**Six-legged ant robot for posture research**

**Who needs it, and why**
- University groups that study how insects stand, walk and handle things want a walking robot built like an ant: six legs, a moving head and pincers.
- We build to order for single laboratories: one robot a year.

**What it must do**
- Put each foot down at a chosen point within its reach, and move the standing body in any direction over planted feet.
- Turn, nod and tilt the head at least 35° each way, starting from level.
- Grip and lift a round specimen 30 mm across that weighs 0.2 kg.
- Tell the host computer the load on each foot, the grip on the specimen and the distance to what lies ahead.
- Walk with a payload of 3.18 kg, and stand under a load of 85 N. Loaded runs and holds last about a minute.

**Power**
- No supply lead while walking. The laboratories charge 7.4 V batteries.
- 75 W at work, for at least 0.6 h a charge.

**Size and mass**
- At most 3.3 kg, ready to walk.
- Travels assembled, head level, in a case of 600 x 450 x 350 mm inside.

**Environment and service**
- Dry laboratory, flat floor, an operator always present.
- The customer's technician must be able to change any joint's drive with hand tools.

**Cost**
- Bought parts and material: at most €3,000 a robot.

The designer's answer:

### What one foot may carry

A foot that can be planted anywhere while the body moves over it needs three joints. With two, a loaded foot scrubs sideways as the body passes. Six legs, a three-axis neck and the pincers make 22 drives. If half of the €3,000 goes into them, each may cost €68. That points to standard hobby servos, not geared motors with separate encoders and drivers. The one I take gives 0.82 N m at stall from 6 V. Its maker gives no long-time rating, so I allow a third, 0.27 N m, for long use. One type throughout also means one spare.

I size the legs at the mass limit. Standing under 85 N, each foot bears on average (3.3 x 9.81 + 85) / 6 = 19.6 N. At stall torque the foot may then stand 42 mm from the lift axis, and the knee may lie 42 mm beyond the foot. A level femur can therefore be 84 mm long at most; I make it 76.2. The case would allow about 119 mm, but with the foot 40 mm out the knee would then need 19.6 x 0.079 = 1.5 N m. The short legs go into the case as they stand, so they need no quick release.

The gait follows from the same sum. With 3.18 kg on board the robot weighs up to 64 N. In a tripod gait the single foot on one side carries about half, and 32 N x 0.04 m = 1.3 N m stalls its servo. In a wave gait five feet stay down and average 12.7 N, or 0.5 N m. I take the wave, with the feet drawn in.

### Legs held from both sides

A foot 58 mm from its swing axis puts 19.6 x 0.058 = 1.1 N m of tilt on that joint. Without a second bearing the servo's nylon horn would take all of it. So the swing servo hangs in the top plate and a shoulder screw under the coxa turns in the bottom plate. Over the 29 mm from the horn to that plate the tilt becomes a pair of 40 N forces. The servo's case stands above the deck; inside the body it would make the body 28 mm taller. The height is then 17.7 mm to the horn's face, 27.4 mm of coxa and a gap of 0.6: 45.7 mm.

The femur is two 1.59 mm plates, one on the horns, the other on steel sleeves behind the servos. A plastic servo cover can't hold a sleeve by itself, so each sleeve clamps through the cover onto an aluminium plate bonded inside. The tibia is a 3.18 mm sheet cut as an open C, which the screwed-in servo closes.

Each sole floats by 0.2 mm on four shoulder screws under a film force sensor. The screws can be drawn tight without loading the film. The pincer pads work the same way.

### Sheet and plate for one robot

At one a year no mould or die pays. Most flat pieces are laser-cut from 6061 sheet; pieces with steps or tapped edges are milled from 6061 plate; posts and sleeves are turned. Carbon laminate for the body, femur and head plates might save 140 g, but the mass limit doesn't need it and the budget is better spent on servos.

The body is a top and a bottom plate on a skeleton of spine, two ribs and two face plates. A folded box would have fewer screws, but the legs enter from below and need the whole floor off. The skeleton is 4.76 mm thick because its edges take #2-56 threads, which leaves 1.3 mm of metal on each side; 3.18 mm plate would leave 0.5.

### A head that rolls round its own neck

The neck yaws, pitches, then rolls. A pitch servo on the pitch axis would be simplest, but its case, about 46 mm long over the horn, would strike the head plate at 45° of roll. I put it 59 mm behind the yaw axis and let a push rod and two equal 15 mm cranks carry its motion 1:1. The roll servo's upright passes through a window in the head. At full roll its corner swings out to 36 mm, so the window reaches 38.1 mm to each side.

The head by itself asks an estimated 0.19 N m of the pitch servo. A 0.2 kg specimen about 160 mm ahead of the pin adds 0.31, together 0.50 N m. A servo for each jaw would put another 50 g out there, so one servo winds two cords, one to each jaw, and a light spring opens them. On a 10 mm radius 0.27 N m pulls 13.5 N in each cord; levers of about 42 and 77 mm turn that into some 7 N of grip. Each jaw swings 22°, which opens the pads about 60 mm. On a 30 mm piece the pads stand 11° open each and would squeeze it out forwards, so each has two lips 0.6 mm high. The range finder sits between the jaws, under the tongue that guides the cords. A second one on the head plate looks out over the jaws.

The arm that carries the neck is weakest in the two 3.15 mm strips beside the yaw servo. About 0.67 N m on a section modulus of 24 mm³ gives 28 MPa, little for 6061-T6, which yields at about 240.

### Four packs, two rails

Two lithium-ion cells in series give 7.4 V, and stacked they stand 36.8 mm high in a 38.5 mm bay. The servos take 72 W at work, 80 W from the packs with regulator loss. Two 2,400 mAh packs would last 0.44 h; three hold 53 Wh and last 0.66 h if drained fully. Their three 10 A regulators feed one 6 V rail, since separate rails would stop the robot when the first pack ran flat. They cover the 22 A of all servos stalled. A fourth pack runs the logic, so a stalled leg can't reset the controllers. All four charge in place through plugs on the deck.

Leads stay open, tied in bundles; a dry laboratory asks for no sealing. Those from knee and foot arch over the knee and pay out from a free loop beside the swing servo.

### Building and mending

The skeleton goes under the top plate and is wired while the body is open. Each leg is finished on the bench and goes in from below, its swing servo up through the top plate; then the bottom plate goes on, and the six swing axles. The swing servos are tightened last, from above, once the axles have pulled them into line. Deck boards, neck, head, packs and plugs follow.

The price of this order is service: a swing servo comes out only with the bottom plate off and the leg's lift servo removed, which hides its horn screw. The knee, neck and pincer servos come out without opening the body; a lift servo is best changed with its leg on the bench.

### Against the brief

- **Feet:** met for travel, with 90° at each joint. With the legs spread wide the worst servo bears an estimated 0.51 N m even without payload, so how long such a stance can be held is to be tested. For long standing the host has to draw the feet in, where I estimate 0.25. The legs stand close, so a middle leg swings fully only while the leg behind it is near its middle position.
- **Head:** met, against 35° each way. From level it yaws and rolls 45° each way and pitches 41° down and 49° up. Bowed, it lies between the front legs and must not yaw or roll far.
- **Specimen:** 30 mm fits. Lifting 0.2 kg takes 0.50 N m, within stall but over the long-time rating; only 0.05 kg can be held for long. At 7 N a pad, holding it takes a friction of 1.96 / 14 = 0.14. The bare aluminium pads have to prove that on the specimen itself, or get a rubber facing. Heating and balance are to be tested. So are the yaw and roll servos' own output bearings, which carry the head with no second bearing.
- **Sensing:** to be tested. Feet and pads have their sensors, accuracy to be tested. The range finder between the pads is there to find the specimen, and measures what lies ahead only with the jaws open and empty. A second one therefore sits on the front of the head plate, to the left of the pincer servo, and looks out over the jaws. Its eye is 77 mm behind the middle of a held 30 mm specimen and 42 mm to the left: 29° to the middle less 10° for the radius keeps the piece 19° off the beam's axis. A jaw swung wide brings its pad to 13° under the axis. Whether the beam clears both is to be tested.
- **Walking with 3.18 kg:** missed, for want of a saddle that holds the load. The walk itself is then to be tested: I estimate 0.71 N m at the worst servo, feet drawn in. With the legs spread it stalls.
- **Standing under 85 N:** missed for the same reason, and then to be tested. At normal height the worst servo is at its 0.82 N m stall, with no margin; with the body 30 mm higher and the feet further in I estimate 0.65. The host must take up that higher stance before the load goes on, and the load must come off before the body is lowered, since the way down leads through the stall. The host ends any loaded run after two minutes. The deck has no payload fixings, so a load needs a saddle that clears boards and leads and leaves the switch that stops the drives in reach, screwed to the top plate and with straps for the load. Still to be worked out are where its feet can stand among leads that move with the legs, how high it must be, and what that height does to the balance. It has to stay well within the 0.44 kg still free, and its weight adds to the servos' torque.
- **Power:** 7.4 V and 75 W are met, with 72 W for servos and 3 W for logic. The 0.6 h isn't shown, since the host ends the run at 6.6 V, before the packs are empty. By then the three servo packs must have given 80 x 0.6 = 48 of their 53 Wh. If a discharge test shows less, they need cells of higher capacity. Unloaded walking still peaks at an estimated 0.39 N m, so servo heat over a full charge is to be tested.
- **Mass:** met as drawn, 2.86 kg of 3.3; open with the saddle until its mass is worked out.
- **Case:** met, about 500 x 370 x 290 mm in 600 x 450 x 350, with femurs level and shins upright. Packing has to hold the legs and head there, since the servos don't without power.
- **Service:** met with hand tools, since a new lift or knee servo takes over the old one's cover with its bonded plate. The bottom plate is the nuisance.
- **Cost:** not costed, so the €3,000 isn't shown; a priced list of bought parts and material is due before release. Equal hobby servos, 6061 instead of laminate and no tooling serve it.

No servo has a brake: without power the body and head sink. Under load the body comes down with up to 117 N, so four aluminium posts under the bottom plate keep room for fingers, at least 25 mm by ISO 13854. Posts of 25 mm would leave only 21 mm below the heads of the swing axles; these are 31.75 mm long and leave 27. They are screwed to the plate before it goes on, and at normal height the front ones stand 65 mm above the floor.

The model below is still without the saddle and its straps. They hold up its release, because a loaded robot depends on them.

design.py (build123d, millimetres) builds the pieces and their assembly, and ends with product, the parts list, where each made piece names the folder of its shop programs. Its other words: bodies: what moves as one, the first standing still; joins: how the copies of a body hold; joints: a tree, each at 0 in the pose drawn; flexible: thin and springy; stops: copies that meet at the end of a range; loops: pins that close a linkage; couples: gears, screws, belts and cables; springs: their two ends; cables: drawn only; order: each copy with the way it comes from, and how far; show: about six seconds of the product at work; carries: the load of its use; yearly: how many are made in a year; spec: the ratings, loads, sizes and flows of such a product; drives: what moves each axis; tools: tool points with their payload; balances: it walks, flies, swims or balances. Part 1 of 3:

FILE: design.py
"""Six-legged ant robot: 18 leg joints, a three-axis neck and cord-driven pincers on 22 equal hobby servos."""

from collections import defaultdict
from math import acos, atan2, cos, degrees, hypot, radians, sin, sqrt, tan
from typing import NamedTuple

from build123d import *


class Thread(NamedTuple):
    name: str
    d: float
    pitch: float
    core: float  # tap drill
    clear: float  # clearance drill
    head_d: float  # button head
    head_h: float
    key: float
    sunk_d: float  # flat head
    nut_af: float
    nut_h: float


# Unified threads, their ASME B18.3 button heads and ASME B18.6.3 flat heads; M3 with ISO 10642 flat heads
NO1 = Thread("#1-72", 1.85, 0.353, 1.5, 1.95, 3.5, 1.0, 1.27, 3.7, 4.0, 1.2)
NO2 = Thread("#2-56", 2.18, 0.454, 1.75, 2.4, 4.15, 1.15, 1.27, 4.4, 4.76, 1.6)
NO4 = Thread("#4-40", 2.84, 0.635, 2.25, 3.1, 5.4, 1.5, 1.59, 5.7, 6.35, 2.4)
NO10 = Thread("#10-32", 4.83, 0.794, 4.05, 5.1, 9.2, 2.6, 3.18, 9.8, 9.5, 3.2)
M3 = Thread("M3", 3.0, 0.5, 2.5, 3.4, 5.7, 1.65, 2.0, 6.7, 5.5, 2.4)
INCH = 25.4
SUNK_ANGLE, DRILL_ANGLE, SUNK_UNDER = 82, 118, 0.12  # a flat head lies this far under its face
EDGE_TAP, LEAD_IN = 6.0, 0.3  # blind threads in the edge of a plate, and the chamfer on bores and journals

# Stock
SHEET_T, THIN_T, PLATE_T, BLOCK_T, BOARD_T = 1.59, 3.18, 4.76, 12.7, 1.6

# Standard-size servo; z = 0 is the seat under its flange, the origin lies on the output
SERVO_L, SERVO_W, SERVO_R, SERVO_MID = 41.0, 20.2, 1.5, -10.0
SERVO_DEPTH, SERVO_TOP, COVER_SEAM, CAP_SEAM, DIMPLE = 28.0, 9.4, -20.0, -2.0, (2.5, 0.3)
COVER_WALL, COVER_FLOOR = 1.2, 1.5
FLANGE_L, FLANGE_W, FLANGE_T, FLANGE_HOLE = 54.4, 18.6, 2.5, 4.0
SERVO_HOLES = [(SERVO_MID + x, y) for x in (24, -24) for y in (-5, 5)]  # 48 x 10
GUSSET_L, GUSSET_H, GUSSET_T = 5.0, 3.0, 1.2
EAR_BUSH_BORE, EAR_NIP = 3.0, 0.03  # a bush of 4 x 0.5 tube fills each ear's hole under the screw's head, locates the servo and takes the preload
EAR_BUSH_L = FLANGE_T - EAR_NIP
NUT_PLATE_X, NUT_PLATE_W, NUT_PLATE_SLOT_END = (10.9, 17.5), 17.0, 15.7  # one plate takes both screws of an ear, so it can't turn
BOSS_D, BOSS_TOP = 12.4, 10.5
PANEL, PANEL_X, PANEL_DEPTH = (12.0, 16.0), -18.0, 0.2  # sunk panel on the gear cap
CASE_SCREWS = [(SERVO_MID + i * 17.6, j * 7.2) for i in (-1, 1) for j in (-1, 1)]
SPLINE_D, SPLINE_ROOT, SPLINE_TEETH, SPLINE_FROM, SPLINE_TOP = 5.9, 5.4, 25, 10.9, 14.2
LEAD_Z = -23.5
WINDOW_L, WINDOW_W, WINDOW_R = SERVO_L + 0.8, SERVO_W + 0.5, 2.0
NOTCH_W, NOTCH_DEPTH = 5.6, 2.2  # lets the lead through with the case
HORN_D, HORN_BACK, HORN_FACE, HUB_D = 22.0, 15.5, 17.7, 9.0
HORN_SEAT, HORN_RECESS, HORN_R, HORN_DISH = 15.5, 5.6, 7.6, (10.0, 0.3)
HORN_HOLES = [(-HORN_R, 0), (HORN_R, 0)]
HUB_HOLE, DRIVER_HOLE = 9.1, 6.0
DISC_D, DISC_BACK, DISC_HOLES = 20.0, 13.0, [(-7.0, 0), (7.0, 0)]  # tapped aluminium horn under the neck

# Body; z = 0 is the top of the bottom plate
FRAME_H, FRAME_X = 45.7, 92.6
DECK = FRAME_H + SHEET_T
SWING_X, SWING_Y, SPLAY = 86.4, 61.0, 30
TAB_HALF, TAB_END, TAB_SIDE, WAIST_Y, PLATE_R = 16.5, 17.6, 31.5, 38.1, 1.6
FACE_HALF = 36.0  # clears the lift servos of the rear legs
SILL, LINTEL, MULLION = 4.0, 3.2, PLATE_T
BAY_Y, BAY_STEP_Y, BAY_STEP, BAY_R = 32.8, 29.8, 4.4, 2.1
FACE_SCREW_Y, MOUNT_SCREW_Y, SPINE_SCREW_Z = 33.0, 19.3, (7.0, 36.0)
RIB_X, RIB_IN, RIB_SCREW_Y = 36.5, 29.8, 34.0
SPINE_X, SPINE_SCREW_X = FRAME_X - PLATE_T, (-65.5, 0, 65.5)
SPINE_BAYS, SPINE_PORT = (43.5, 79.5), (50.0, 13.0)  # windows
PLATE_SCREWS = [(x, 0) for x in SPINE_SCREW_X] + [(i * x, j * y) for i in (-1, 1) for j in (-1, 1) for x, y in ((FRAME_X - PLATE_T / 2, FACE_SCREW_Y), (RIB_X, RIB_SCREW_Y))]
MOUNT_SCREWS = [(PLATE_T / 2 - FRAME_X, j * MOUNT_SCREW_Y) for j in (-1, 1)]
CELL_D, PACK_L, PACK_X, PACK_R = 18.4, 67.0, 58.0, 1.5  # two 18650 cells
PACK_Y = (PLATE_T + CELL_D) / 2
STRAP_X, STRAP_W, STRAP_T = 71.5, 12.0, 0.8
PACK_SHIFT = (36.0, 8.0)  # a front pack comes out so far, then aside past the yaw servo
RAIL_X, RAIL_L, RAIL_W = 52.0, 25.0, 14.0  # carries a pack at the sills' height on its way in
LANDING_AT, LANDING_L = [(i * 75.0, j * 26.0) for i in (-1, 1) for j in (-1, 1)], 31.75  # keeps fingers free when the body sinks, even under the swing axles' heads
REGULATOR, REGULATOR_Z = (36.0, 9.0, 12.0), (8.5, 37.2)
SWITCH_AT, SWITCH_HOLE = [(48.0, -33.0), (48.0, 33.0)], 6.2
WIRE_IN, WIRE_OUT, WIRE_PORT_D, GROMMET, AISLE_Y = (0.0, 16.5), (29.0, 27.0), 8.0, (11.0, 5.0, 1.6), 25.5
WIRE_PORTS = [(x, j * y) for x, y in (WIRE_IN, WIRE_OUT) for j in (-1, 1)]
XT_SECTION, XT_NOSE, XT_PITCH, XT_PIN_HOLE, XT_SOCKET_L, XT_GRIP_L = (10.2, 5.2), (8.8, 3.8, 6.0), 5.0, 1.8, 10.0, 7.0  # XT30
PACK_SOCKET_AT = (52.0, 13.0)  # on the deck
GAUGE_AT, GAUGE_PINS = (-34.0, 12.5), 5  # the servo board's header for the packs' voltages: a pin a pack, and the key
DECK_BOARD, DECK_BOARD_X = (76.0, 56.0), -14.0  # under the harness
DECK_POSTS = [(i * 33.5, j * 23.5) for i in (-1, 1) for j in (-1, 1)]
SPACER_D, SPACERS, BOARD_HOLE = 6.35, {"Short": 6.35, "Middle": 11.11, "Long": 12.7}, 3.2
PIN_PITCH, HEADER_PIN, HEADER_H, PLUG_H = 2.54, 0.64, 2.54, 14.0  # 0.1 inch pin headers
PIN_L, ANGLE_RUN, SOCKET_H = 6.0, 1.5, SPACERS["Middle"] - HEADER_H
SERVO_PORTS, SERVO_STEP, SERVO_ROW_Y, FOOT_PORTS, FOOT_ROW_Y, SOCKET_PINS, SOCKET_Y = 3, 5 * PIN_PITCH, 20.0, 6, 7.0, 20, -6.0
INLET_X, INLET_Y, TRUNK_X = 31.0, {"left": -13.5, "rear": -4.5, "logic": 4.5, "right": 13.5}, -33.0  # one inlet a regulator

# Leg; x points outward from the swing axis
COXA_GAP, COXA_X, LIFT_X = 0.6, (-19.0, 36.8), 18.0
COXA_TOP = FRAME_H - HORN_FACE
LIFT_Z = (COXA_GAP + COXA_TOP) / 2
COXA_H = COXA_TOP - COXA_GAP
PILOT_D, PILOT_H = HORN_D + 0.1, 0.6  # centres the coxa on its horn
AXLE_D, AXLE_PLAY, AXLE_L, SWING_BORE = 6.35, 0.08, 3.18, 6.5
SPIGOT_D, SPIGOT_PLAY, AXLE_BORE = 5.0, 0.05, 3.1  # the idler axle's pilot in the servo's cover, and its bore for the stud
AXLE_PLATE_X, AXLE_PLATE_PLAY, STUD_L = (-14.5, 5.5), 0.2, 10  # lies between the cover's walls, clear of the case screws
WASHER_D, WASHER_HOLE, WASHER_T = 18.0, 3.2, 0.8
FEMUR_L, FEMUR_W = 76.2, 21.0
STRUT_L, STRUT_H, STRUT_END, STRUT_BAR, STRUT_R, STRUT_SCREW = 42.2, 19.0, 5.5, 6.4, 3.2, 7.0
SEAT_Y = BLOCK_T / 2
FEMUR_Y = SEAT_Y + HORN_BACK - SHEET_T  # inner face of the horn plate
TIBIA_L, TIBIA_TIP_V, FOOT_TILT, TIP_W = 108.0, 1.5, 11, 5.4
TIBIA_TOP, TIBIA_OUT, TIBIA_IN, TIBIA_CHAMFER, TIBIA_HEEL = -18.0, 13.3, -10.3, 5.0, 38.0
TIBIA_BACK_FROM, TIBIA_BACK_R, TIBIA_BELLY_R = 25.0, 330.0, 72.0
KEEPER_L, KEEPER_HOLE, FLOAT = 2.38, 2.5, 0.2  # soles and pads slide on the shoulders of screws that are drawn tight
FOOT_W, FOOT_GAP, FOOT_BOSS_D = 20.6, 0.3, 12.0
FOOT_T = KEEPER_L - FOOT_GAP - FLOAT
FOOT_SCREWS = [(i * 8.1, j * 8.1) for i in (-1, 1) for j in (-1, 1)]
FORK_W, FORK_H, FORK_SLOT, FORK_PINS, PIN_D = 10.0, 10.0, 3.3, (3.0, 7.2), 2.0
SENSOR_D, SENSOR_T, TAIL_W, TAIL_T, SENSOR_PLAY = 18.3, 0.5, 7.6, 0.3, 0.3  # FSR 402
TAIL_OUT, TAIL_ARCS = 10.6, ((10.5, 90), (70.0, 18))
SOLE_TOP = -FOOT_T - FOOT_GAP
CAP_R, CAP_RIM, CAP_TAP = 12.5, 1.3, 11.0

# Neck; heights as on the body
YAW_X, ARM_HALF, ARM_END, MOUNT_HALF, MOUNT_BACK, MOUNT_FLARE = -162.5, 13.5, -181.0, 26.0, -87.0, (-96.0, -108.0)
ARM_TOP = FRAME_H + PLATE_T
BRACE_L, BRACE_BAR, BRACE_FOOT, BRACE_SCREWS, BRACE_R = 35.0, 4.8, 11.0, (9.0, 24.0), 2.1
BEAM_Z, BEAM_H, TOE_X, TOE_T, NECK_X, NECK_R = ARM_TOP + HORN_SEAT, 10.2, -10.5, 2.4, (3.1, 20.0), 3.2  # the toe leaves room for the roll servo's lead
PIVOT_Z, PIVOT_D, PIVOT_PLAY, NOSE_R = 106.0, 4.0, 0.04, 4.75
PITCH_SERVO_X, PITCH_SERVO_Z, UPRIGHT_W, UPRIGHT_H = 59.0, 71.5, 26.4, 56.0
GUSSET_PLAY, SCREW_WELL, HEAD_WELL, NECK_LEAN, HORN_ROOM = 0.2, 6.0, 5.2, 22, 0.7
CRANK_R, CRANK_T, CRANK_END_R, ROD_T, ROD_W, ROD_END_R = 15.0, 4.0, 3.6, 3.0, 4.5, 3.8
ROD_L = hypot(PITCH_SERVO_X, PIVOT_Z - PITCH_SERVO_Z)
CRANK_LEAN = degrees(atan2(PIVOT_Z - PITCH_SERVO_Z, PITCH_SERVO_X))  # square to the rod with the head level
CRANK_Y = HORN_FACE - FLANGE_T - BLOCK_T / 2
SHOULDER_L = 3.2
RELIEF_R = 6.0  # the pitch servo's strain relief is bent in under its case, so that it clears the yaw mount as the neck turns
NECK_TIE_X = 31.0  # holds that servo's lead to the beam
BENT_SLEEVES = {"Bent lead sleeve": 0, "Side lead sleeve": 75}  # degrees aside from the flange; the roll servo's strain relief turns to the right, clear of the pitch frame's toe
CLIP_GROOVE, CLIP_W, CLIP_END, PIN_HEAD = 3.2, 0.65, 1.2, (6.0, 1.2)  # DIN 6799 clip

# Head; the origin is the middle of the head plate's top, x points rearward
HEAD_W, HEAD_L, HEAD_WINDOW_X, HEAD_WINDOW_W = 185.4, 121.9, (-23.0, 16.5), 76.2
UNDER = -SHEET_T - THIN_T
ROLL_Z, ROLL_X = -23.5, -12.3
PIVOT = (34.0, -16.0)
ROCKER = (PIVOT[0] - CRANK_R * sin(radians(CRANK_LEAN)), PIVOT[1] - CRANK_R * cos(radians(CRANK_LEAN)))
HOUSING_HALF, CHEEK_H, CHEEK_R, EAR_X, EAR_PLAY, SLOT_R = CRANK_Y + CRANK_T, 15.0, 4.2, 18.2, 0.2, 3.2
BRACKET_X, BRACKET_HALF, BRACKET_BAR, BRACKET_R, BRACKET_SCREWS = ROLL_X - HORN_BACK, 26.0, 9.0, 11.0, (-23.0, 0, 23.0)
MOUNT_X, MOUNT_SIDE, MOUNT_SHOULDER_X, LIP_X, LIP_HALF = 22.5, 45.0, -30.0, -65.5, 24.0
HEAD_SCREWS = [(x, j * y) for j in (-1, 1) for x, y in ((-33.0, 23.0), (-25.5, 41.5), (19.5, 34.0), (19.5, 41.5))]
CLIP_SCREWS, CLIP_BORE, CLIP_REACH, CLIP_T = [(57.0, -33.0), (57.0, 33.0)], 6.4, 7.5, 0.8
PINCER_X = -50.0
PINCER_HOLES = [(PINCER_X + y, x - SERVO_MID) for x, y in SERVO_HOLES]
TONGUE_WALL, TONGUE_Z, TONGUE_T, TONGUE_END, TONGUE_HALF, TONGUE_SCREW_Y = 4.0, -16.0, 2.5, -83.5, (11.0, 8.0), 5.5
GUIDE_X, GUIDE_Y, GUIDE_D, GUIDE_L, FINDER_EAR = -80.0, 4.7, 4.5, 4.0, 2.0  # guides and range finder lie under the tongue
LOOKOUT = (-56.0, -42.0)  # the second range finder, on the head plate; its nuts clear the mounting plate
PULLEY_D, PULLEY_T, GROOVE_D, GROOVE_W, CORD_D, KNOT_HOLE = 21.6, 3.2, 19.4, 1.5, 0.6, (9.2, 1.5)
JAW_PIVOT, JAW_Z = (-45.0, 32.0), -23.0  # on the mounting plate, beside the servo's flange
JAW_R, JAW_W, JAW_ROOT, JAW_CORD, JAW_TAIL, JAW_TAIL_R = 43.0, 9.5, 45, 109, (10.0, -9.0), 3.0
JAW_CENTRE = (-35.2, -30.3)
JAW_HEEL, JAW_EYE = ((JAW_CENTRE[0] + JAW_R * cos(radians(a)), JAW_CENTRE[1] + JAW_R * sin(radians(a))) for a in (JAW_ROOT, JAW_CORD))
TAPE_FROM, TAPE_ARC, TAPE_T = 138, 16, 0.15
TIP_Y, PAD_W, PAD_H, PAD_T, PAD_Z, TIP_EAR_T, PAD_SCREW_X = 11.3, 12.7, 22.0, 2.9, -2.2, 3.0, 3.4
KEEPER_HEAD, KEEPER_ROOM = (3.97, 1.2), 0.6  # with the pad on its sensors the heads lie so far inside the bracket, more than the film is thick
PAD_LIP, PAD_HOLLOW, KEEPER_WELL = 1.0, 0.6, 4.2  # a round piece lies between the lips as in a vee of 12 degrees or more
TIP_SENSOR_D, TIP_SENSOR_T, TIP_SENSOR_Z, TIP_TAIL_W, TIP_TAIL_R, TIP_TAIL_L = 7.6, 0.4, 6.2, 6.0, 2.5, 7.0  # FSR 400
PAD_BOSS_D, PAD_BOSS_H = 4.0, 0.3  # within the sensors' 5.1 active circle
BACKING_Y = PAD_T - PAD_BOSS_H + KEEPER_L + KEEPER_HEAD[1] + KEEPER_ROOM
BACKING_T = BACKING_Y - PAD_T - TIP_SENSOR_T
JAW_TIP = (JAW_CENTRE[0] - sqrt(JAW_R**2 - (TIP_Y - JAW_PIVOT[1] - JAW_CENTRE[1]) ** 2), TIP_Y - JAW_PIVOT[1])
POST_L, POST_TAP, JOURNAL_L = UNDER - JAW_Z, 7.0, THIN_T + 0.15
POST_D, POST_AF, POST_FLAT = 8.0, 7.0, 5.0
SPRING_D, SPRING_WIRE, SPRING_COILS, SPRING_FREE = 4.0, 0.5, 40, 27.5
HEAD_BOARD_X, HEAD_BOARD_HALF, HEAD_BOARD_CORNER = (-3.0, 60.5), 30.5, 10.0
HEAD_POSTS = [(45.0, -26.5), (45.0, 10.0), (32.5, 22.0)]
HEAD_ROW_Y, HEAD_PORTS = 25.0, {"analog": (5.0, 5), "digital": (20.0, 5), "servo": (42.5, 4)}
LINK_AT, TRUNK_AT, LOW_PLUG_H = (56.0, -6.0), (56.0, 7.5), 8.5
RISE_X, RISE_Y, RISE_Z, RISE_STEP = -3.5, 34.0, -14.0, 1.5  # the sensors' leads come up through the window side by side, behind the roll housing's sweep
CORE_D, SUPPLY_D, ENABLE_D, TIE_BORES, TIE_T = 1.4, 1.8, 1.0, {"Cable tie": 5.6, "Bundle tie": 7.6}, 0.9
SLEEVES, SLEEVE_T = {"Lead sleeve": 7.0, "Splice sleeve": 14.0}, 0.7

BODY_Z, BODY_PITCH = 102.5, 3.3
LEGS = {  # row, side, swing from the nose, knee from the femur's line
    "left front": (-1, -1, 26.8, 95.5), "left middle": (0, -1, 88.5, 83.5), "left rear": (1, -1, 117.5, 84.0),
    "right front": (-1, 1, 36.5, 89.0), "right middle": (0, 1, 89.5, 76.0), "right rear": (1, 1, 135.0, 88.0),
}
HEAD_PITCH, HEAD_ROLL, JAW_OPEN = 38.3, 2.0, 12.2

# Travel
SERVO_TRAVEL, SWING_FROM, KNEE_FROM = 90, {-1: 15, 0: 45, 1: 75}, 45
LIFT_FROM = -65  # the femur rises so steeply that the feet stand near the body when it gets up from the floor
PITCH_DOWN = 41

# Wave gait: one foot swings while five push back along straight lines
WALK_FEET, STRIDE, STEP_H = {-1: (-138, 90), 0: (-20, 116), 1: (98, 116)}, 24, 16  # the middle of each row's stride, on the floor
WAVE = ["left rear", "left middle", "left front", "right rear", "right middle", "right front"]
FIRST_STEPS = ["left middle", "right middle", "right rear", "right front", "left front", "left rear"]  # draws the spread feet in with 0.7 N m at most


# ---------------------------------------------------------------- features

UP, DOWN, FLIP = (0, 0, 1), (0, 0, -1), Rot(180, 0, 0)
BELOW = (Align.CENTER, Align.CENTER, Align.MAX)
ABOVE = (Align.CENTER, Align.CENTER, Align.MIN)


def face_at(origin, x_dir, z_dir):
    return Plane(origin=origin, x_dir=x_dir, z_dir=z_dir)


def level(z):
    return Plane.XY.offset(z)


def drill(plane, points, d, depth):
    """Holes that go into the plane."""
    with Locations(*[plane.location * Pos(*p) for p in points]):
        Cylinder(d / 2, depth, align=BELOW, mode=Mode.SUBTRACT)


def tap(plane, points, thread, depth):
    """Blind threads, each with the run-out and point of its core drill."""
    core_depth = depth + 1.6 * thread.pitch
    drill(plane, points, thread.d, depth)
    drill(plane, points, thread.core, core_depth)
    with Locations(*[plane.location * Pos(*p, -core_depth) for p in points]):
        Cone(0, thread.core / 2, thread.core / 2 / tan(radians(DRILL_ANGLE / 2)), align=BELOW, mode=Mode.SUBTRACT)


def bore(plane, points, d, depth, far_side=True):
    """Holes for pins and axles, right through, with a lead-in at the mouth and on the far side."""
    drill(plane, points, d, depth)
    mouths = [Pos(), Pos(0, 0, -depth) * FLIP][:1 + far_side]
    with Locations(*[plane.location * Pos(*p) * mouth for p in points for mouth in mouths]):
        Cone(0, d / 2 + LEAD_IN, d / 2 + LEAD_IN, align=BELOW, mode=Mode.SUBTRACT)


def countersink(plane, points, thread, angle=SUNK_ANGLE):
    slope = tan(radians(angle / 2))
    with Locations(*[plane.location * Pos(*p) for p in points]):
        Cone(0, thread.sunk_d / 2 + SUNK_UNDER * slope, thread.sunk_d / 2 / slope + SUNK_UNDER, align=BELOW, mode=Mode.SUBTRACT)


def outline(*corners):
    """A face through corners (x, y) or (x, y, radius)."""
    if sum(a[0] * b[1] - b[0] * a[1] for a, b in zip(corners, corners[1:] + corners[:1])) < 0:
        corners = corners[::-1]
    with BuildSketch(mode=Mode.PRIVATE) as sketch:
        Polygon(*[c[:2] for c in corners], align=None)
        for c in corners:
            if len(c) > 2:
                fillet(sketch.vertices().sort_by_distance((c[0], c[1], 0))[0], c[2])
    return sketch.sketch


def both_sides(half):
    """Corners on +y, and their mirror images."""
    return [*half, *[(c[0], -c[1], *c[2:]) for c in reversed(half)]]


def servo_window(at=Location(), notch=True):
    """The opening that a servo's case passes through, notched where the lead has to pass too."""
    with BuildSketch(mode=Mode.PRIVATE) as sketch:
        with Locations(at * Pos(SERVO_MID, 0)):
            RectangleRounded(WINDOW_L, WINDOW_W, WINDOW_R)
            if notch:
                RectangleRounded(WINDOW_L / 2 + NOTCH_DEPTH, NOTCH_W, WINDOW_R, align=(Align.MIN, Align.CENTER))
    return sketch.sketch


def link(a, ra, b, rb):
    """Two circles and the band between their tangents."""
    way, spread = atan2(b[1] - a[1], b[0] - a[0]), degrees(atan2(sqrt((b[0] - a[0]) ** 2 + (b[1] - a[1]) ** 2 - (ra - rb) ** 2), ra - rb))
    on = lambda c, r, turn: (c[0] + r * cos(way + radians(turn)), c[1] + r * sin(way + radians(turn)))
    with BuildSketch(mode=Mode.PRIVATE) as sketch:
        with BuildLine():
            ThreePointArc(on(a, ra, spread), on(a, ra, 180), on(a, ra, -spread))
            Line(on(a, ra, -spread), on(b, rb, -spread))
            ThreePointArc(on(b, rb, -spread), on(b, rb, 0), on(b, rb, spread))
            Line(on(b, rb, spread), on(a, ra, spread))
        make_face()
    return sketch.sketch


def spots(at, points):
    return [tuple((at * Pos(*p)).position)[:2] for p in points]


def spline_section():
    turns = [radians(180 * k / SPLINE_TEETH) for k in range(2 * SPLINE_TEETH)]
    return outline(*[((SPLINE_ROOT if k % 2 else SPLINE_D) / 2 * cos(t), (SPLINE_ROOT if k % 2 else SPLINE_D) / 2 * sin(t)) for k, t in enumerate(turns)])


# ---------------------------------------------------------------- body

def tab_place(row, side):
    """A swing axis on the body plates, x along its tab."""
    return Pos(row * SWING_X, side * SWING_Y) * Rot(0, 0, side * (90 - row * SPLAY))


TABS = [tab_place(row, side) for row, side, *_ in LEGS.values()]


def body_outline():
    root = TAB_END - (SWING_X + TAB_END * sin(radians(SPLAY)) + TAB_HALF * cos(radians(SPLAY)) - FRAME_X) / sin(radians(SPLAY))
    corner_tab = spots(tab_place(-1, 1), [(root, TAB_HALF), (TAB_END, TAB_HALF), (TAB_END, -TAB_HALF), (TAB_END - TAB_SIDE, -TAB_HALF)])
    quarter = [(*p, PLATE_R) for p in [*corner_tab, (-TAB_HALF, WAIST_Y), (-TAB_HALF, SWING_Y + TAB_END)]]
    return outline(*both_sides(quarter + [(-x, y, r) for x, y, r in reversed(quarter)]))


def make_top_plate():
    with BuildPart() as plate:
        extrude(body_outline(), SHEET_T)
        top = level(SHEET_T)
        for tab in TABS:
            extrude(servo_window(tab), SHEET_T, mode=Mode.SUBTRACT)
            drill(top, spots(tab, SERVO_HOLES), NO4.clear, SHEET_T)
        drill(top, PLATE_SCREWS + MOUNT_SCREWS, NO2.clear, SHEET_T)
        drill(top, spots(Pos(DECK_BOARD_X, 0), DECK_POSTS), NO4.clear, SHEET_T)
        drill(top, SWITCH_AT, SWITCH_HOLE, SHEET_T)
        drill(top, WIRE_PORTS, WIRE_PORT_D, SHEET_T)
    return plate.part


def make_bottom_plate():
    with BuildPart() as plate:
        extrude(body_outline(), SHEET_T)
        drill(level(SHEET_T), PLATE_SCREWS, NO2.clear, SHEET_T)
        drill(level(SHEET_T), LANDING_AT, NO4.clear, SHEET_T)
        bore(face_at((0, 0, 0), (1, 0, 0), DOWN), [tuple(tab.position)[:2] for tab in TABS], SWING_BORE, SHEET_T, far_side=False)
    return plate.part


def edge(way, at, thickness):
    """The edge of a plate that looks along +-x or +-y; points on it are (along the other axis, 0)."""
    return face_at((abs(way[0]) * at, abs(way[1]) * at, thickness / 2), (abs(way[1]), abs(way[0]), 0), (*way, 0))


def along(*values):
    return [(v, 0) for v in values]


def make_spine():
    with BuildPart() as spine:
        with BuildSketch():
            Rectangle(2 * SPINE_X, FRAME_H, align=(Align.CENTER, Align.MIN))
            with Locations(*[(i * sum(SPINE_BAYS) / 2, FRAME_H / 2) for i in (-1, 1)]):  # the battery straps pass here
                RectangleRounded(SPINE_BAYS[1] - SPINE_BAYS[0], FRAME_H - 2 * LINTEL, 1.6, mode=Mode.SUBTRACT)
            with Locations((0, FRAME_H / 2)):
                RectangleRounded(*SPINE_PORT, 3.2, mode=Mode.SUBTRACT)
            with Locations((-RIB_X, 0), (RIB_X, 0)):  # halving notches for the ribs
                RectangleRounded(PLATE_T + 0.2, 2 * (SILL + 1.7), 1.6, mode=Mode.SUBTRACT)
        extrude(amount=PLATE_T)
        for way, at in ((-1, 0), (1, FRAME_H)):
            drill(edge((0, way), at, PLATE_T), along(SPINE_SCREW_X[0], SPINE_SCREW_X[2]), NO2.d, LINTEL)
            tap(edge((0, way), at, PLATE_T), along(SPINE_SCREW_X[1]), NO2, EDGE_TAP)
            tap(edge((way, 0), way * SPINE_X, PLATE_T), along(*SPINE_SCREW_Z), NO2, EDGE_TAP)
    return spine.part


def make_face_plate():
    top = FRAME_H - LINTEL
    with BuildPart() as plate:
        with BuildSketch():
            Rectangle(2 * FACE_HALF, FRAME_H, align=(Align.CENTER, Align.MIN))
            for j in (-1, 1):  # battery openings, stepped round the corner screws
                bay = [(MULLION / 2, SILL, BAY_R), (BAY_STEP_Y, SILL, BAY_R), (BAY_STEP_Y, SILL + BAY_STEP, 0.8), (BAY_Y, SILL + BAY_STEP, BAY_R),
                       (BAY_Y, top - BAY_STEP - SILL + LINTEL, BAY_R), (BAY_STEP_Y, top - BAY_STEP - SILL + LINTEL, 0.8), (BAY_STEP_Y, top, BAY_R), (MULLION / 2, top, BAY_R)]
                add(outline(*[(j * x, y, r) for x, y, r in bay]), mode=Mode.SUBTRACT)
        extrude(amount=PLATE_T)
        drill(level(PLATE_T), [(0, z) for z in SPINE_SCREW_Z], NO2.clear, PLATE_T)
        for way, at in ((-1, 0), (1, FRAME_H)):
            tap(edge((0, way), at, PLATE_T), along(-FACE_SCREW_Y, FACE_SCREW_Y), NO2, EDGE_TAP)
        drill(edge((0, 1), FRAME_H, PLATE_T), along(-MOUNT_SCREW_Y, MOUNT_SCREW_Y), NO2.d, LINTEL)
    return plate.part


def make_rib():
    with BuildPart() as rib:
        half = [(WAIST_Y, 0), (WAIST_Y, FRAME_H), (RIB_IN, FRAME_H), (RIB_IN, SILL, 3.2)]
        extrude(outline(*half, *[(-c[0], *c[1:]) for c in reversed(half)]), PLATE_T)
        for way, at in ((-1, 0), (1, FRAME_H)):
            tap(edge((0, way), at, PLATE_T), along(-RIB_SCREW_Y, RIB_SCREW_Y), NO2, EDGE_TAP)
    return rib.part


def make_pack_rail():
    with BuildPart() as rail:
        extrude(outline(*both_sides([(i * RAIL_L / 2, RAIL_W / 2, 1) for i in (-1, 1)])), SILL)
    return rail.part


def make_servo_board():
    with BuildPart() as board:
        Box(*DECK_BOARD, BOARD_T, align=ABOVE)
        drill(level(BOARD_T), DECK_POSTS, BOARD_HOLE, BOARD_T)
        drill(level(BOARD_T), [(INLET_X + i * XT_PITCH / 2, y) for y in INLET_Y.values() for i in (-1, 1)], XT_PIN_HOLE, BOARD_T)
    return board.part


# ---------------------------------------------------------------- leg

def make_coxa():
    """Drawn from the side, the lift axis on y = 0."""
    at, wall = Pos(LIFT_X, 0), (COXA_H - WINDOW_W) / 2
    with BuildPart() as coxa:
        with BuildSketch():
            with Locations((sum(COXA_X) / 2, PILOT_H / 2)):
                RectangleRounded(COXA_X[1] - COXA_X[0], COXA_H + PILOT_H, 0.5)
            add(servo_window(at), mode=Mode.SUBTRACT)
        extrude(amount=BLOCK_T)
        drill(level(BLOCK_T), spots(at, SERVO_HOLES), NO4.d, BLOCK_T)
        seat = edge((0, 1), COXA_H / 2, BLOCK_T)
        drill(seat.offset(PILOT_H), along(0), PILOT_D, PILOT_H)
        drill(seat, HORN_HOLES, NO2.d, wall)
        drill(seat, along(0), DRIVER_HOLE, wall + 1)
        drill(edge((0, -1), -COXA_H / 2, BLOCK_T), along(0), NO10.d, wall)  # for the swing axle; before that, the driver's way to the horn screw
    return coxa.part


def make_axle():
    """Its shoulder, z = 0, lies on the servo's cover; its spigot passes the cover and seats on the axle plate."""
    with BuildPart() as axle:
        Cylinder((AXLE_D - AXLE_PLAY) / 2, AXLE_L, align=ABOVE)
        Cylinder((SPIGOT_D - SPIGOT_PLAY) / 2, COVER_FLOOR, align=BELOW)
        rims = axle.edges().group_by(Axis.Z)
        chamfer(rims[0] + rims[-1], LEAD_IN)
        drill(level(AXLE_L), along(0), AXLE_BORE, AXLE_L + COVER_FLOOR)
    return axle.part


def make_axle_plate():
    """Carries the idler axle's stud inside the servo's cover, whose walls keep it from turning."""
    half = (SERVO_W - AXLE_PLATE_PLAY) / 2 - COVER_WALL
    with BuildPart() as plate:
        extrude(outline(*both_sides([(x, half, 1) for x in AXLE_PLATE_X])), SHEET_T)
        drill(level(SHEET_T), along(0), M3.d, SHEET_T)
    return plate.part


def make_ear_bush():
    with BuildPart() as bush:
        Cylinder(FLANGE_HOLE / 2, EAR_BUSH_L, align=ABOVE)
        drill(level(EAR_BUSH_L), along(0), EAR_BUSH_BORE, EAR_BUSH_L)
    return bush.part


def make_nut_plate():
    """Drawn in the servo's x and y, on the ear at the output's end."""
    with BuildPart() as plate:
        with BuildSketch():
            add(outline(*both_sides([(x, NUT_PLATE_W / 2, 1) for x in NUT_PLATE_X])))
            SlotOverall(2 * NUT_PLATE_SLOT_END, THIN_T, mode=Mode.SUBTRACT)  # straddles the ear's gusset
        extrude(amount=THIN_T)
        drill(level(THIN_T), SERVO_HOLES[:2], NO4.d, THIN_T)
    return plate.part


def femur_plate(eye, horn_screws):
    with BuildPart() as plate:
        with BuildSketch(), Locations((FEMUR_L / 2, 0)):
            SlotCenterToCenter(FEMUR_L, FEMUR_W)
        extrude(amount=SHEET_T)
        drill(level(SHEET_T), along(0, FEMUR_L), eye, SHEET_T)
        drill(level(SHEET_T), [(FEMUR_L / 2, -STRUT_SCREW), (FEMUR_L / 2, STRUT_SCREW), *horn_screws], NO2.clear, SHEET_T)
    return plate.part


def make_horn_plate():
    return femur_plate(HUB_HOLE, [(x, j * HORN_R) for x in (0, FEMUR_L) for j in (-1, 1)])


def make_idler_plate():
    return femur_plate(AXLE_D, [])


def make_strut():
    a, b = STRUT_L / 2, STRUT_L / 2 - STRUT_END
    with BuildPart() as strut:
        extrude(outline(*both_sides([(-a, STRUT_H / 2), (-b, STRUT_H / 2), (-b, STRUT_BAR / 2, STRUT_R), (b, STRUT_BAR / 2, STRUT_R), (b, STRUT_H / 2), (a, STRUT_H / 2)])), PLATE_T)
        for way in (-1, 1):
            drill(edge((way, 0), way * a, PLATE_T), along(-STRUT_SCREW, STRUT_SCREW), NO2.d, STRUT_END + 1)
    return strut.part


TIBIA_TIP = Pos(TIBIA_L, TIBIA_TIP_V) * Rot(0, 0, -FOOT_TILT)


def make_tibia():
    """The knee is the origin, x runs to the foot, y outward."""
    servo = Rot(0, 0, 180)
    neck_out, tip_out, tip_in, neck_in = spots(TIBIA_TIP, [(-FORK_H - 1, TIP_W / 2), (0, TIP_W / 2), (0, -TIP_W / 2), (-FORK_H - 1, -TIP_W / 2)])
    with BuildPart() as tibia:
        with BuildSketch():
            with BuildLine():
                Polyline((TIBIA_HEEL, TIBIA_IN), (TIBIA_TOP, TIBIA_IN), (TIBIA_TOP, TIBIA_OUT - TIBIA_CHAMFER), (TIBIA_TOP + TIBIA_CHAMFER, TIBIA_OUT), (TIBIA_BACK_FROM, TIBIA_OUT))
                RadiusArc((TIBIA_BACK_FROM, TIBIA_OUT), neck_out, TIBIA_BACK_R)
                Polyline(neck_out, tip_out, tip_in, neck_in)
                RadiusArc(neck_in, (TIBIA_HEEL, TIBIA_IN), -TIBIA_BELLY_R)
            make_face()
            add(servo_window(servo, notch=False), mode=Mode.SUBTRACT)
            with Locations((-SERVO_MID, -WINDOW_W / 2)):  # open toward the body
                Rectangle(WINDOW_L, WINDOW_W, mode=Mode.SUBTRACT)
        extrude(amount=THIN_T)
        drill(level(THIN_T), spots(servo, SERVO_HOLES), NO4.d, THIN_T)
        bore(level(THIN_T), spots(TIBIA_TIP, along(*[-z for z in FORK_PINS])), PIN_D, THIN_T)
    return tibia.part


def make_foot_fork():
    with BuildPart() as fork:
        Box(FOOT_W, FOOT_W, FOOT_T, align=BELOW)
        Box(FORK_W, FORK_W, FORK_H, align=ABOVE)
        Box(FORK_W, FORK_SLOT, FORK_H, align=ABOVE, mode=Mode.SUBTRACT)
        chamfer(fork.edges().group_by(Axis.Z)[-1].filter_by(Axis.X).filter_by_position(Axis.Y, -FORK_SLOT, FORK_SLOT), LEAD_IN)
        with Locations((0, 0, -FOOT_T)):  # presses on the sensor
            Cylinder(FOOT_BOSS_D / 2, FOOT_GAP, align=BELOW)
        drill(level(0), FOOT_SCREWS, KEEPER_HOLE, FOOT_T)
        bore(face_at((0, FORK_W / 2, 0), UP, (0, 1, 0)), along(*FORK_PINS), PIN_D, FORK_W, far_side=False)
    return fork.part


def make_foot_plate():
    with BuildPart() as plate:
        Box(FOOT_W, FOOT_W, THIN_T, align=BELOW)
        with BuildSketch():
            Circle((SENSOR_D + SENSOR_PLAY) / 2)
            Rectangle(FOOT_W, TAIL_W + SENSOR_PLAY, align=(Align.MIN, Align.CENTER))
        extrude(amount=-SENSOR_T, mode=Mode.SUBTRACT)
        drill(level(0), FOOT_SCREWS, NO1.d, THIN_T)
        drill(level(0), along(0), NO4.clear, THIN_T)
        countersink(level(-SENSOR_T), along(0), NO4)
    return plate.part


# ---------------------------------------------------------------- neck

def make_yaw_mount():
    """Drawn in the body's x and y."""
    servo = Pos(YAW_X, 0) * Rot(0, 0, 180)
    with BuildPart() as mount:
        extrude(outline(*both_sides([(ARM_END, ARM_HALF, 2), (MOUNT_FLARE[1], ARM_HALF, 4), (MOUNT_FLARE[0], MOUNT_HALF, 2), (MOUNT_BACK, MOUNT_HALF, 1)])), PLATE_T)
        extrude(servo_window(servo), PLATE_T, mode=Mode.SUBTRACT)
        with Locations((-FRAME_X - 0.1, 0)):  # laps over the top plate
            Box(FRAME_X, 4 * MOUNT_HALF, SHEET_T, align=(Align.MIN, Align.CENTER, Align.MIN), mode=Mode.SUBTRACT)
        drill(level(PLATE_T), spots(servo, SERVO_HOLES), NO4.d, PLATE_T)
        drill(level(PLATE_T), MOUNT_SCREWS + along(*[-FRAME_X - x for x in BRACE_SCREWS]), NO2.clear, PLATE_T)
    return mount.part


def make_brace():
    """x runs forward from the face plate."""
    low, high = SPINE_SCREW_Z
    slope = (FRAME_H - BRACE_BAR - BRACE_FOOT) / (BRACE_L - BRACE_BAR)
    drop = BRACE_BAR * hypot(1, slope)
    with BuildPart() as brace:
        with BuildSketch():
            add(outline((0, 2), (BRACE_BAR, 2), (BRACE_BAR, BRACE_FOOT, 3.2), (BRACE_L, FRAME_H - BRACE_BAR), (BRACE_L, FRAME_H), (0, FRAME_H)))
            roof = FRAME_H - BRACE_BAR
            add(outline((BRACE_BAR, BRACE_FOOT + drop, BRACE_R), (BRACE_L - drop / slope, roof, BRACE_R), (BRACE_BAR, roof, BRACE_R)), mode=Mode.SUBTRACT)
            with Locations((0, high)):  # clears the head of the upper spine screw
                RectangleRounded(3.2, 8, 1.55, mode=Mode.SUBTRACT)
        extrude(amount=PLATE_T)
        drill(edge((0, 1), FRAME_H, PLATE_T), along(*BRACE_SCREWS), NO2.d, BRACE_BAR + 1.5)
        drill(edge((1, 0), BRACE_BAR, PLATE_T), along(low), NO2.clear, BRACE_BAR)
    return brace.part


PITCH_SERVO = Pos(PITCH_SERVO_X, PITCH_SERVO_Z) * Rot(0, 0, -90)


def make_pitch_frame():
    """Drawn from the left: x runs rearward from the yaw axis, y is the height."""
    front, back = PITCH_SERVO_X - UPRIGHT_W / 2, PITCH_SERVO_X + UPRIGHT_W / 2
    low, high = (PITCH_SERVO_Z - SERVO_MID + i * UPRIGHT_H / 2 for i in (-1, 1))
    beam, toe = BEAM_Z + BEAM_H, BEAM_Z + TOE_T
    with BuildPart() as frame:
        with BuildSketch():
            add(outline((TOE_X, BEAM_Z), (front, BEAM_Z, NECK_R), (front, low, 1), (back, low, 1), (back, high, 1), (front, high, 1), (front, beam, 8), (NECK_X[1], beam, 10),
                        *spots(Pos(0, PIVOT_Z) * Rot(0, 0, NECK_LEAN), along(NOSE_R, -NOSE_R)), (NECK_X[0], beam + 1.5, NECK_R), (NECK_X[0], toe, NECK_R), (TOE_X, toe)))
            with Locations((0, PIVOT_Z)):
                Circle(NOSE_R)
            add(servo_window(PITCH_SERVO, notch=False), mode=Mode.SUBTRACT)
        extrude(amount=BLOCK_T)
        with BuildSketch(level(BLOCK_T)), Locations(PITCH_SERVO * Pos(SERVO_MID, 0)):  # room for the servo's gussets
            SlotOverall(SERVO_L + 2 * GUSSET_L + 1.5, 3)
        extrude(amount=-GUSSET_H - GUSSET_PLAY, mode=Mode.SUBTRACT)
        with Locations(PITCH_SERVO):  # room for the horn
            Cylinder(HORN_D / 2 + HORN_ROOM, HORN_ROOM, align=ABOVE, mode=Mode.SUBTRACT)
        drill(level(BLOCK_T), spots(PITCH_SERVO, SERVO_HOLES), NO4.d, BLOCK_T)
        bore(level(BLOCK_T), [(0, PIVOT_Z)], PIVOT_D, BLOCK_T)
        drill(edge((0, 1), high, BLOCK_T), DISC_HOLES[1:], SCREW_WELL, high - toe)
        drill(edge((0, -1), BEAM_Z, BLOCK_T), DISC_HOLES, M3.clear, TOE_T)
        drill(edge((0, -1), BEAM_Z, BLOCK_T), along(0), HEAD_WELL, TOE_T + NECK_R)  # goes over the horn screw's head, which pilots it
    return frame.part


def make_crank():
    with BuildPart() as crank:
        with BuildSketch():
            add(link((0, 0), HORN_D / 2 - 0.5, (0, CRANK_R), CRANK_END_R))
        extrude(amount=CRANK_T)
        drill(level(CRANK_T), along(0), DRIVER_HOLE, CRANK_T)
        drill(level(CRANK_T), HORN_HOLES, NO2.d, CRANK_T)
        drill(level(CRANK_T), [(0, CRANK_R)], NO4.d, CRANK_T)
    return crank.part


def make_push_rod():
    with BuildPart() as rod:
        with BuildSketch() as sketch:
            Rectangle(ROD_L, ROD_W, align=(Align.MIN, Align.CENTER))
            with Locations(*along(0, ROD_L)):
                Circle(ROD_END_R)
            fillet([v for v in sketch.vertices() if abs(abs(v.Y) - ROD_W / 2) < 0.01], 4)
        extrude(amount=ROD_T)
        bore(level(ROD_T), along(0, ROD_L), PIVOT_D, ROD_T)
    return rod.part


ROLL_SERVO = Location(face_at((ROLL_X, 0, ROLL_Z), (0, 0, -1), (-1, 0, 0)))


def make_roll_housing():
    """Drawn in the head's coordinates."""
    low, high = (ROLL_Z - SERVO_MID + i * UPRIGHT_H / 2 for i in (-1, 1))
    back, under, ear = ROLL_X + PLATE_T, ROCKER[1] - NOSE_R, BLOCK_T / 2 + EAR_PLAY
    with BuildPart() as housing:
        with BuildSketch(Plane.XZ):
            add(outline((ROLL_X, low), (back, low), (back, under, CHEEK_R), (ROCKER[0], under), PIVOT, (PIVOT[0], PIVOT[1] + NOSE_R), (back, under + CHEEK_H, CHEEK_R), (back, high), (ROLL_X, high)))
            add(link(PIVOT, NOSE_R, ROCKER, NOSE_R))
        extrude(amount=HOUSING_HALF, both=True)
        slot = outline(*both_sides([(back, WINDOW_W / 2, SLOT_R), (EAR_X, WINDOW_W / 2, SLOT_R), (EAR_X, ear), (HEAD_L, ear)]))
        extrude(slot, UPRIGHT_H, both=True, mode=Mode.SUBTRACT)
        extrude(ROLL_SERVO * servo_window(), -PLATE_T - SLOT_R - 0.3, mode=Mode.SUBTRACT)
        drill(Plane(ROLL_SERVO), SERVO_HOLES, NO4.d, PLATE_T + SLOT_R)
        bore(Plane.XZ.offset(HOUSING_HALF), [PIVOT], PIVOT_D, 2 * HOUSING_HALF)
        drill(Plane.XZ.offset(-ear), [ROCKER], NO4.d, HOUSING_HALF - ear)
    return housing.part


def clipped_journal(length):
    """A journal from z = 0 down, with the groove for an E-clip beyond its length."""
    r = (PIVOT_D - PIVOT_PLAY) / 2
    end = -length - CLIP_W - CLIP_END
    return [(r, 0), (r, -length), (CLIP_GROOVE / 2, -length), (CLIP_GROOVE / 2, -length - CLIP_W), (r, -length - CLIP_W), (r, end + LEAD_IN), (r - LEAD_IN, end), (0, end)]


PITCH_PIN_L = 2 * HOUSING_HALF + 0.1


def make_pitch_pin():
    with BuildPart() as pin:
        with BuildSketch(Plane.XZ):
            add(outline((0, PIN_HEAD[1]), (PIN_HEAD[0] / 2, PIN_HEAD[1]), (PIN_HEAD[0] / 2, 0), *clipped_journal(PITCH_PIN_L)))
        revolve(axis=Axis.Z)
    return pin.part


# ---------------------------------------------------------------- head

PINCER_SERVO = Location(face_at((PINCER_X, -SERVO_MID, UNDER), (0, 1, 0), (0, 0, -1)))
PINCER_WINDOW = Pos(PINCER_X, -SERVO_MID) * Rot(0, 0, 90)
BRACKET_HOLES = [(BRACKET_X + PLATE_T / 2, y) for y in BRACKET_SCREWS]
TONGUE_HOLES = [(LIP_X + TONGUE_WALL / 2, j * TONGUE_SCREW_Y) for j in (-1, 1)]
POSTS = [(JAW_PIVOT[0], j * JAW_PIVOT[1]) for j in (-1, 1)]
GUIDES = [(GUIDE_X, j * GUIDE_Y) for j in (-1, 1)]
LOOKOUT_HOLES = [(LOOKOUT[0], LOOKOUT[1] + j * GUIDE_Y) for j in (-1, 1)]


def head_window():
    return outline(*both_sides([(x, HEAD_WINDOW_W / 2, WINDOW_R) for x in HEAD_WINDOW_X]))


def make_head_plate():
    with BuildPart() as plate:
        with BuildSketch():
            SlotOverall(HEAD_W, HEAD_L, rotation=90)
            add(head_window(), mode=Mode.SUBTRACT)
            with Locations((PINCER_X - WINDOW_W / 2, 0)):  # notch for the pincer servo
                RectangleRounded(2 * WINDOW_W, WINDOW_L, WINDOW_R, mode=Mode.SUBTRACT)
            add(servo_window(PINCER_WINDOW), mode=Mode.SUBTRACT)
        extrude(amount=SHEET_T)
        drill(level(SHEET_T), HEAD_SCREWS + BRACKET_HOLES + CLIP_SCREWS + LOOKOUT_HOLES, NO2.clear, SHEET_T)
        drill(level(SHEET_T), PINCER_HOLES + HEAD_POSTS, NO4.clear, SHEET_T)
    return plate.part


def make_mounting_plate():
    with BuildPart() as plate:
        with BuildSketch():
            add(outline(*both_sides([(LIP_X, LIP_HALF, 1), (-HEAD_L / 2 + 1, LIP_HALF + 5, 2), (JAW_PIVOT[0] - POST_D / 2, JAW_PIVOT[1] + 6, 4), (MOUNT_SHOULDER_X, MOUNT_SIDE, 3), (MOUNT_X, MOUNT_SIDE, 3)])))
            add(head_window(), mode=Mode.SUBTRACT)
            add(servo_window(PINCER_WINDOW), mode=Mode.SUBTRACT)
        extrude(amount=THIN_T)
        drill(level(THIN_T), HEAD_SCREWS, NO2.d, THIN_T)
        drill(level(THIN_T), BRACKET_HOLES + TONGUE_HOLES, NO2.clear, THIN_T)
        drill(level(THIN_T), PINCER_HOLES, NO4.clear, THIN_T)
        drill(level(THIN_T), POSTS, M3.clear, THIN_T)
        countersink(level(THIN_T), POSTS, M3, 90)
    return plate.part


def make_roll_bracket():
    """Drawn from the front, the roll axis at the origin."""
    top = UNDER - ROLL_Z
    half = [(BRACKET_HALF, top), (BRACKET_HALF, top - BRACKET_BAR), (BRACKET_R, top - BRACKET_BAR, 4), (BRACKET_R, 0)]
    with BuildPart() as bracket:
        with BuildSketch():
            add(outline(*half, *[(-c[0], *c[1:]) for c in reversed(half)]))
            Circle(BRACKET_R)
        extrude(amount=PLATE_T)
        drill(level(PLATE_T), along(0), HUB_HOLE, PLATE_T)
        drill(level(PLATE_T), HORN_HOLES, NO2.d, PLATE_T)
        tap(edge((0, 1), top, PLATE_T), along(*BRACKET_SCREWS), NO2, EDGE_TAP)
    return bracket.part

def make_tongue():
    """Drawn in the head's coordinates; carries the cord guides and the range finder."""
    root, end = TONGUE_HALF
    with BuildPart() as tongue:
        with BuildSketch(level(UNDER)):
            add(outline(*both_sides([(TONGUE_END, end, 2), (LIP_X, root), (LIP_X + TONGUE_WALL, root)])))
        extrude(amount=TONGUE_Z - TONGUE_T - UNDER)
        with Locations((LIP_X, 0, TONGUE_Z)):
            Box(HEAD_L, HEAD_L, HEAD_L, align=(Align.MAX, Align.CENTER, Align.MIN), mode=Mode.SUBTRACT)
        drill(level(TONGUE_Z), GUIDES, NO2.clear, TONGUE_T)
        tap(level(UNDER), TONGUE_HOLES, NO2, EDGE_TAP)
    return tongue.part


def make_cord_guide():
    with BuildPart() as guide:
        Cylinder(GUIDE_D / 2, GUIDE_L, align=ABOVE)
        drill(level(GUIDE_L), along(0), NO2.clear, GUIDE_L)
    return guide.part


def make_pulley():
    a, b = (PULLEY_T - GROOVE_W) / 2, (PULLEY_T + GROOVE_W) / 2
    with BuildPart() as pulley:
        with BuildSketch(Plane.XZ):
            add(outline((HUB_HOLE / 2, 0), (PULLEY_D / 2, 0), (PULLEY_D / 2, a), (GROOVE_D / 2, a), (GROOVE_D / 2, b), (PULLEY_D / 2, b), (PULLEY_D / 2, PULLEY_T), (HUB_HOLE / 2, PULLEY_T)))
        revolve(axis=Axis.Z)
        drill(level(PULLEY_T), HORN_HOLES, NO2.d, PULLEY_T)
        drill(level(PULLEY_T), [(0, KNOT_HOLE[0])], KNOT_HOLE[1], PULLEY_T)  # opens into the groove; both cords are knotted behind it
    return pulley.part


def make_jaw_post():
    with BuildPart() as post:
        with BuildSketch(Plane.XZ):
            add(outline((0, POST_L), (POST_D / 2, POST_L), (POST_D / 2, 0), *clipped_journal(JOURNAL_L)))
        revolve(axis=Axis.Z)
        with Locations(*[(0, j * (POST_AF + POST_D) / 2) for j in (-1, 1)]):  # spanner flats
            Box(POST_D, POST_D, POST_FLAT, align=ABOVE, mode=Mode.SUBTRACT)
        tap(level(POST_L), along(0), M3, POST_TAP)
    return post.part


def make_jaw():
    """The right jaw, shut, its pivot at the origin; turned over it is the left one."""
    with BuildPart() as jaw:
        with BuildSketch():
            SlotArc(Edge.make_circle(JAW_R, Plane((*JAW_CENTRE, 0)), JAW_ROOT, 180), JAW_W)
            with Locations((JAW_TIP[0], BACKING_Y + 0.05 - JAW_PIVOT[1])):
                Rectangle(JAW_R, JAW_R, align=(Align.CENTER, Align.MAX), mode=Mode.SUBTRACT)
            with Locations(Pos(JAW_HEEL[0] / 2, JAW_HEEL[1] / 2)):
                SlotCenterToCenter(hypot(*JAW_HEEL), JAW_W, rotation=degrees(atan2(JAW_HEEL[1], JAW_HEEL[0])))
            add(link((0, 0), JAW_W / 2, JAW_TAIL, JAW_TAIL_R))
        extrude(amount=THIN_T)
        bore(level(THIN_T), along(0), PIVOT_D, THIN_T)
        drill(level(THIN_T), [JAW_TIP], NO4.d, THIN_T)
        drill(level(THIN_T), [JAW_EYE, JAW_TAIL], NO2.d, THIN_T)
    return jaw.part


def make_tip_bracket():
    """The origin is its screw on the jaw's top; the contact plate lies toward -y."""
    back = BACKING_Y - TIP_Y
    with BuildPart() as bracket:
        with Locations((0, back, PAD_Z)):
            Box(PAD_W, BACKING_T, PAD_H, align=(Align.CENTER, Align.MAX, Align.CENTER))
        with BuildSketch():
            Rectangle(JAW_W, -back, align=(Align.CENTER, Align.MAX))
            Circle(JAW_W / 2)
        extrude(amount=TIP_EAR_T)
        drill(level(TIP_EAR_T), along(0), NO4.clear, TIP_EAR_T)
        behind, keepers = face_at((0, back, PAD_Z), (1, 0, 0), (0, 1, 0)), along(-PAD_SCREW_X, PAD_SCREW_X)
        drill(behind, keepers, KEEPER_HOLE, BACKING_T)
        drill(behind, keepers, KEEPER_WELL, BACKING_T + TIP_SENSOR_T + PAD_BOSS_H + FLOAT - KEEPER_L)
    return bracket.part


def make_contact_plate():
    with BuildPart() as plate:
        Box(PAD_W, PAD_H, PAD_T - PAD_BOSS_H, align=BELOW)
        with Locations((0, -TIP_SENSOR_Z), (0, TIP_SENSOR_Z)):  # these press on the sensors
            Cylinder(PAD_BOSS_D / 2, PAD_T, align=BELOW)
        Box(PAD_W - 2 * PAD_LIP, PAD_H, PAD_HOLLOW, align=BELOW, mode=Mode.SUBTRACT)
        drill(level(0), along(-PAD_SCREW_X, PAD_SCREW_X), NO1.d, PAD_T)
    return plate.part


SPRING_L = 2 * (JAW_PIVOT[1] + JAW_TAIL[1] * cos(radians(JAW_OPEN)) - JAW_TAIL[0] * sin(radians(JAW_OPEN))) - NO2.d


def make_jaw_spring():
    with BuildPart() as spring:
        Cylinder(SPRING_D / 2, SPRING_L, align=ABOVE)
        drill(level(SPRING_L), along(0), SPRING_D - 2 * SPRING_WIRE, SPRING_L)
    return spring.part


HEAD_BOARD_CORNERS = [(HEAD_BOARD_X[0], -HEAD_BOARD_HALF), (HEAD_BOARD_X[1], -HEAD_BOARD_HALF), (HEAD_BOARD_X[1], HEAD_BOARD_HALF - HEAD_BOARD_CORNER),
                      (HEAD_BOARD_X[1] - HEAD_BOARD_CORNER, HEAD_BOARD_HALF), (HEAD_BOARD_X[0], HEAD_BOARD_HALF)]


def make_head_board():
    with BuildPart() as board:
        extrude(outline(*HEAD_BOARD_CORNERS), BOARD_T)
        drill(level(BOARD_T), HEAD_POSTS, BOARD_HOLE, BOARD_T)
    return board.part


# ---------------------------------------------------------------- bought parts

CENTRE_SCREW, OUTPUT_TAP = 2.5, 7.0
LUG_X, LUG_PITCH = 4.0, 4.7
BUSHING, BUSHING_L, SWITCH_DEPTH = Thread("M6 x 0.75", 6.0, 0.75, 5.25, 6.2, 0, 0, 0, 0, 8.0, 1.8), 5.5, 15.0


def cover_outside():
    with BuildSketch(level(-SERVO_DEPTH), mode=Mode.PRIVATE) as plan, Locations((SERVO_MID, 0)):
        RectangleRounded(SERVO_L, SERVO_W, SERVO_R)
    with BuildPart(mode=Mode.PRIVATE) as cover:
        extrude(plan.sketch, SERVO_DEPTH + COVER_SEAM)
        chamfer(cover.edges().group_by(Axis.Z)[0], 0.8)
        drill(face_at((SERVO_MID, 0, -SERVO_DEPTH), (1, 0, 0), DOWN), along(0), *DIMPLE)
    return cover.part


def lead_gap(mode):
    """Where the root of the lead's rubber relief lies in the cover's wall."""
    with Locations((SERVO_MID + SERVO_L / 2, 0, COVER_SEAM)):
        Box(COVER_WALL, NOTCH_W, COVER_SEAM - LEAD_Z + CORE_D, align=(Align.MAX, Align.CENTER, Align.MAX), mode=mode)


def make_servo_cover():
    """The servo's own bottom cover, taken off for the idler axle's plate."""
    with BuildPart() as cover:
        add(cover_outside())
        with BuildSketch(level(COVER_FLOOR - SERVO_DEPTH)), Locations((SERVO_MID, 0)):
            Rectangle(SERVO_L - 2 * COVER_WALL, SERVO_W - 2 * COVER_WALL)
        extrude(amount=SERVO_DEPTH, mode=Mode.SUBTRACT)
        lead_gap(Mode.SUBTRACT)
        drill(level(COVER_FLOOR - SERVO_DEPTH), along(0), SPIGOT_D, COVER_FLOOR)
    return cover.part
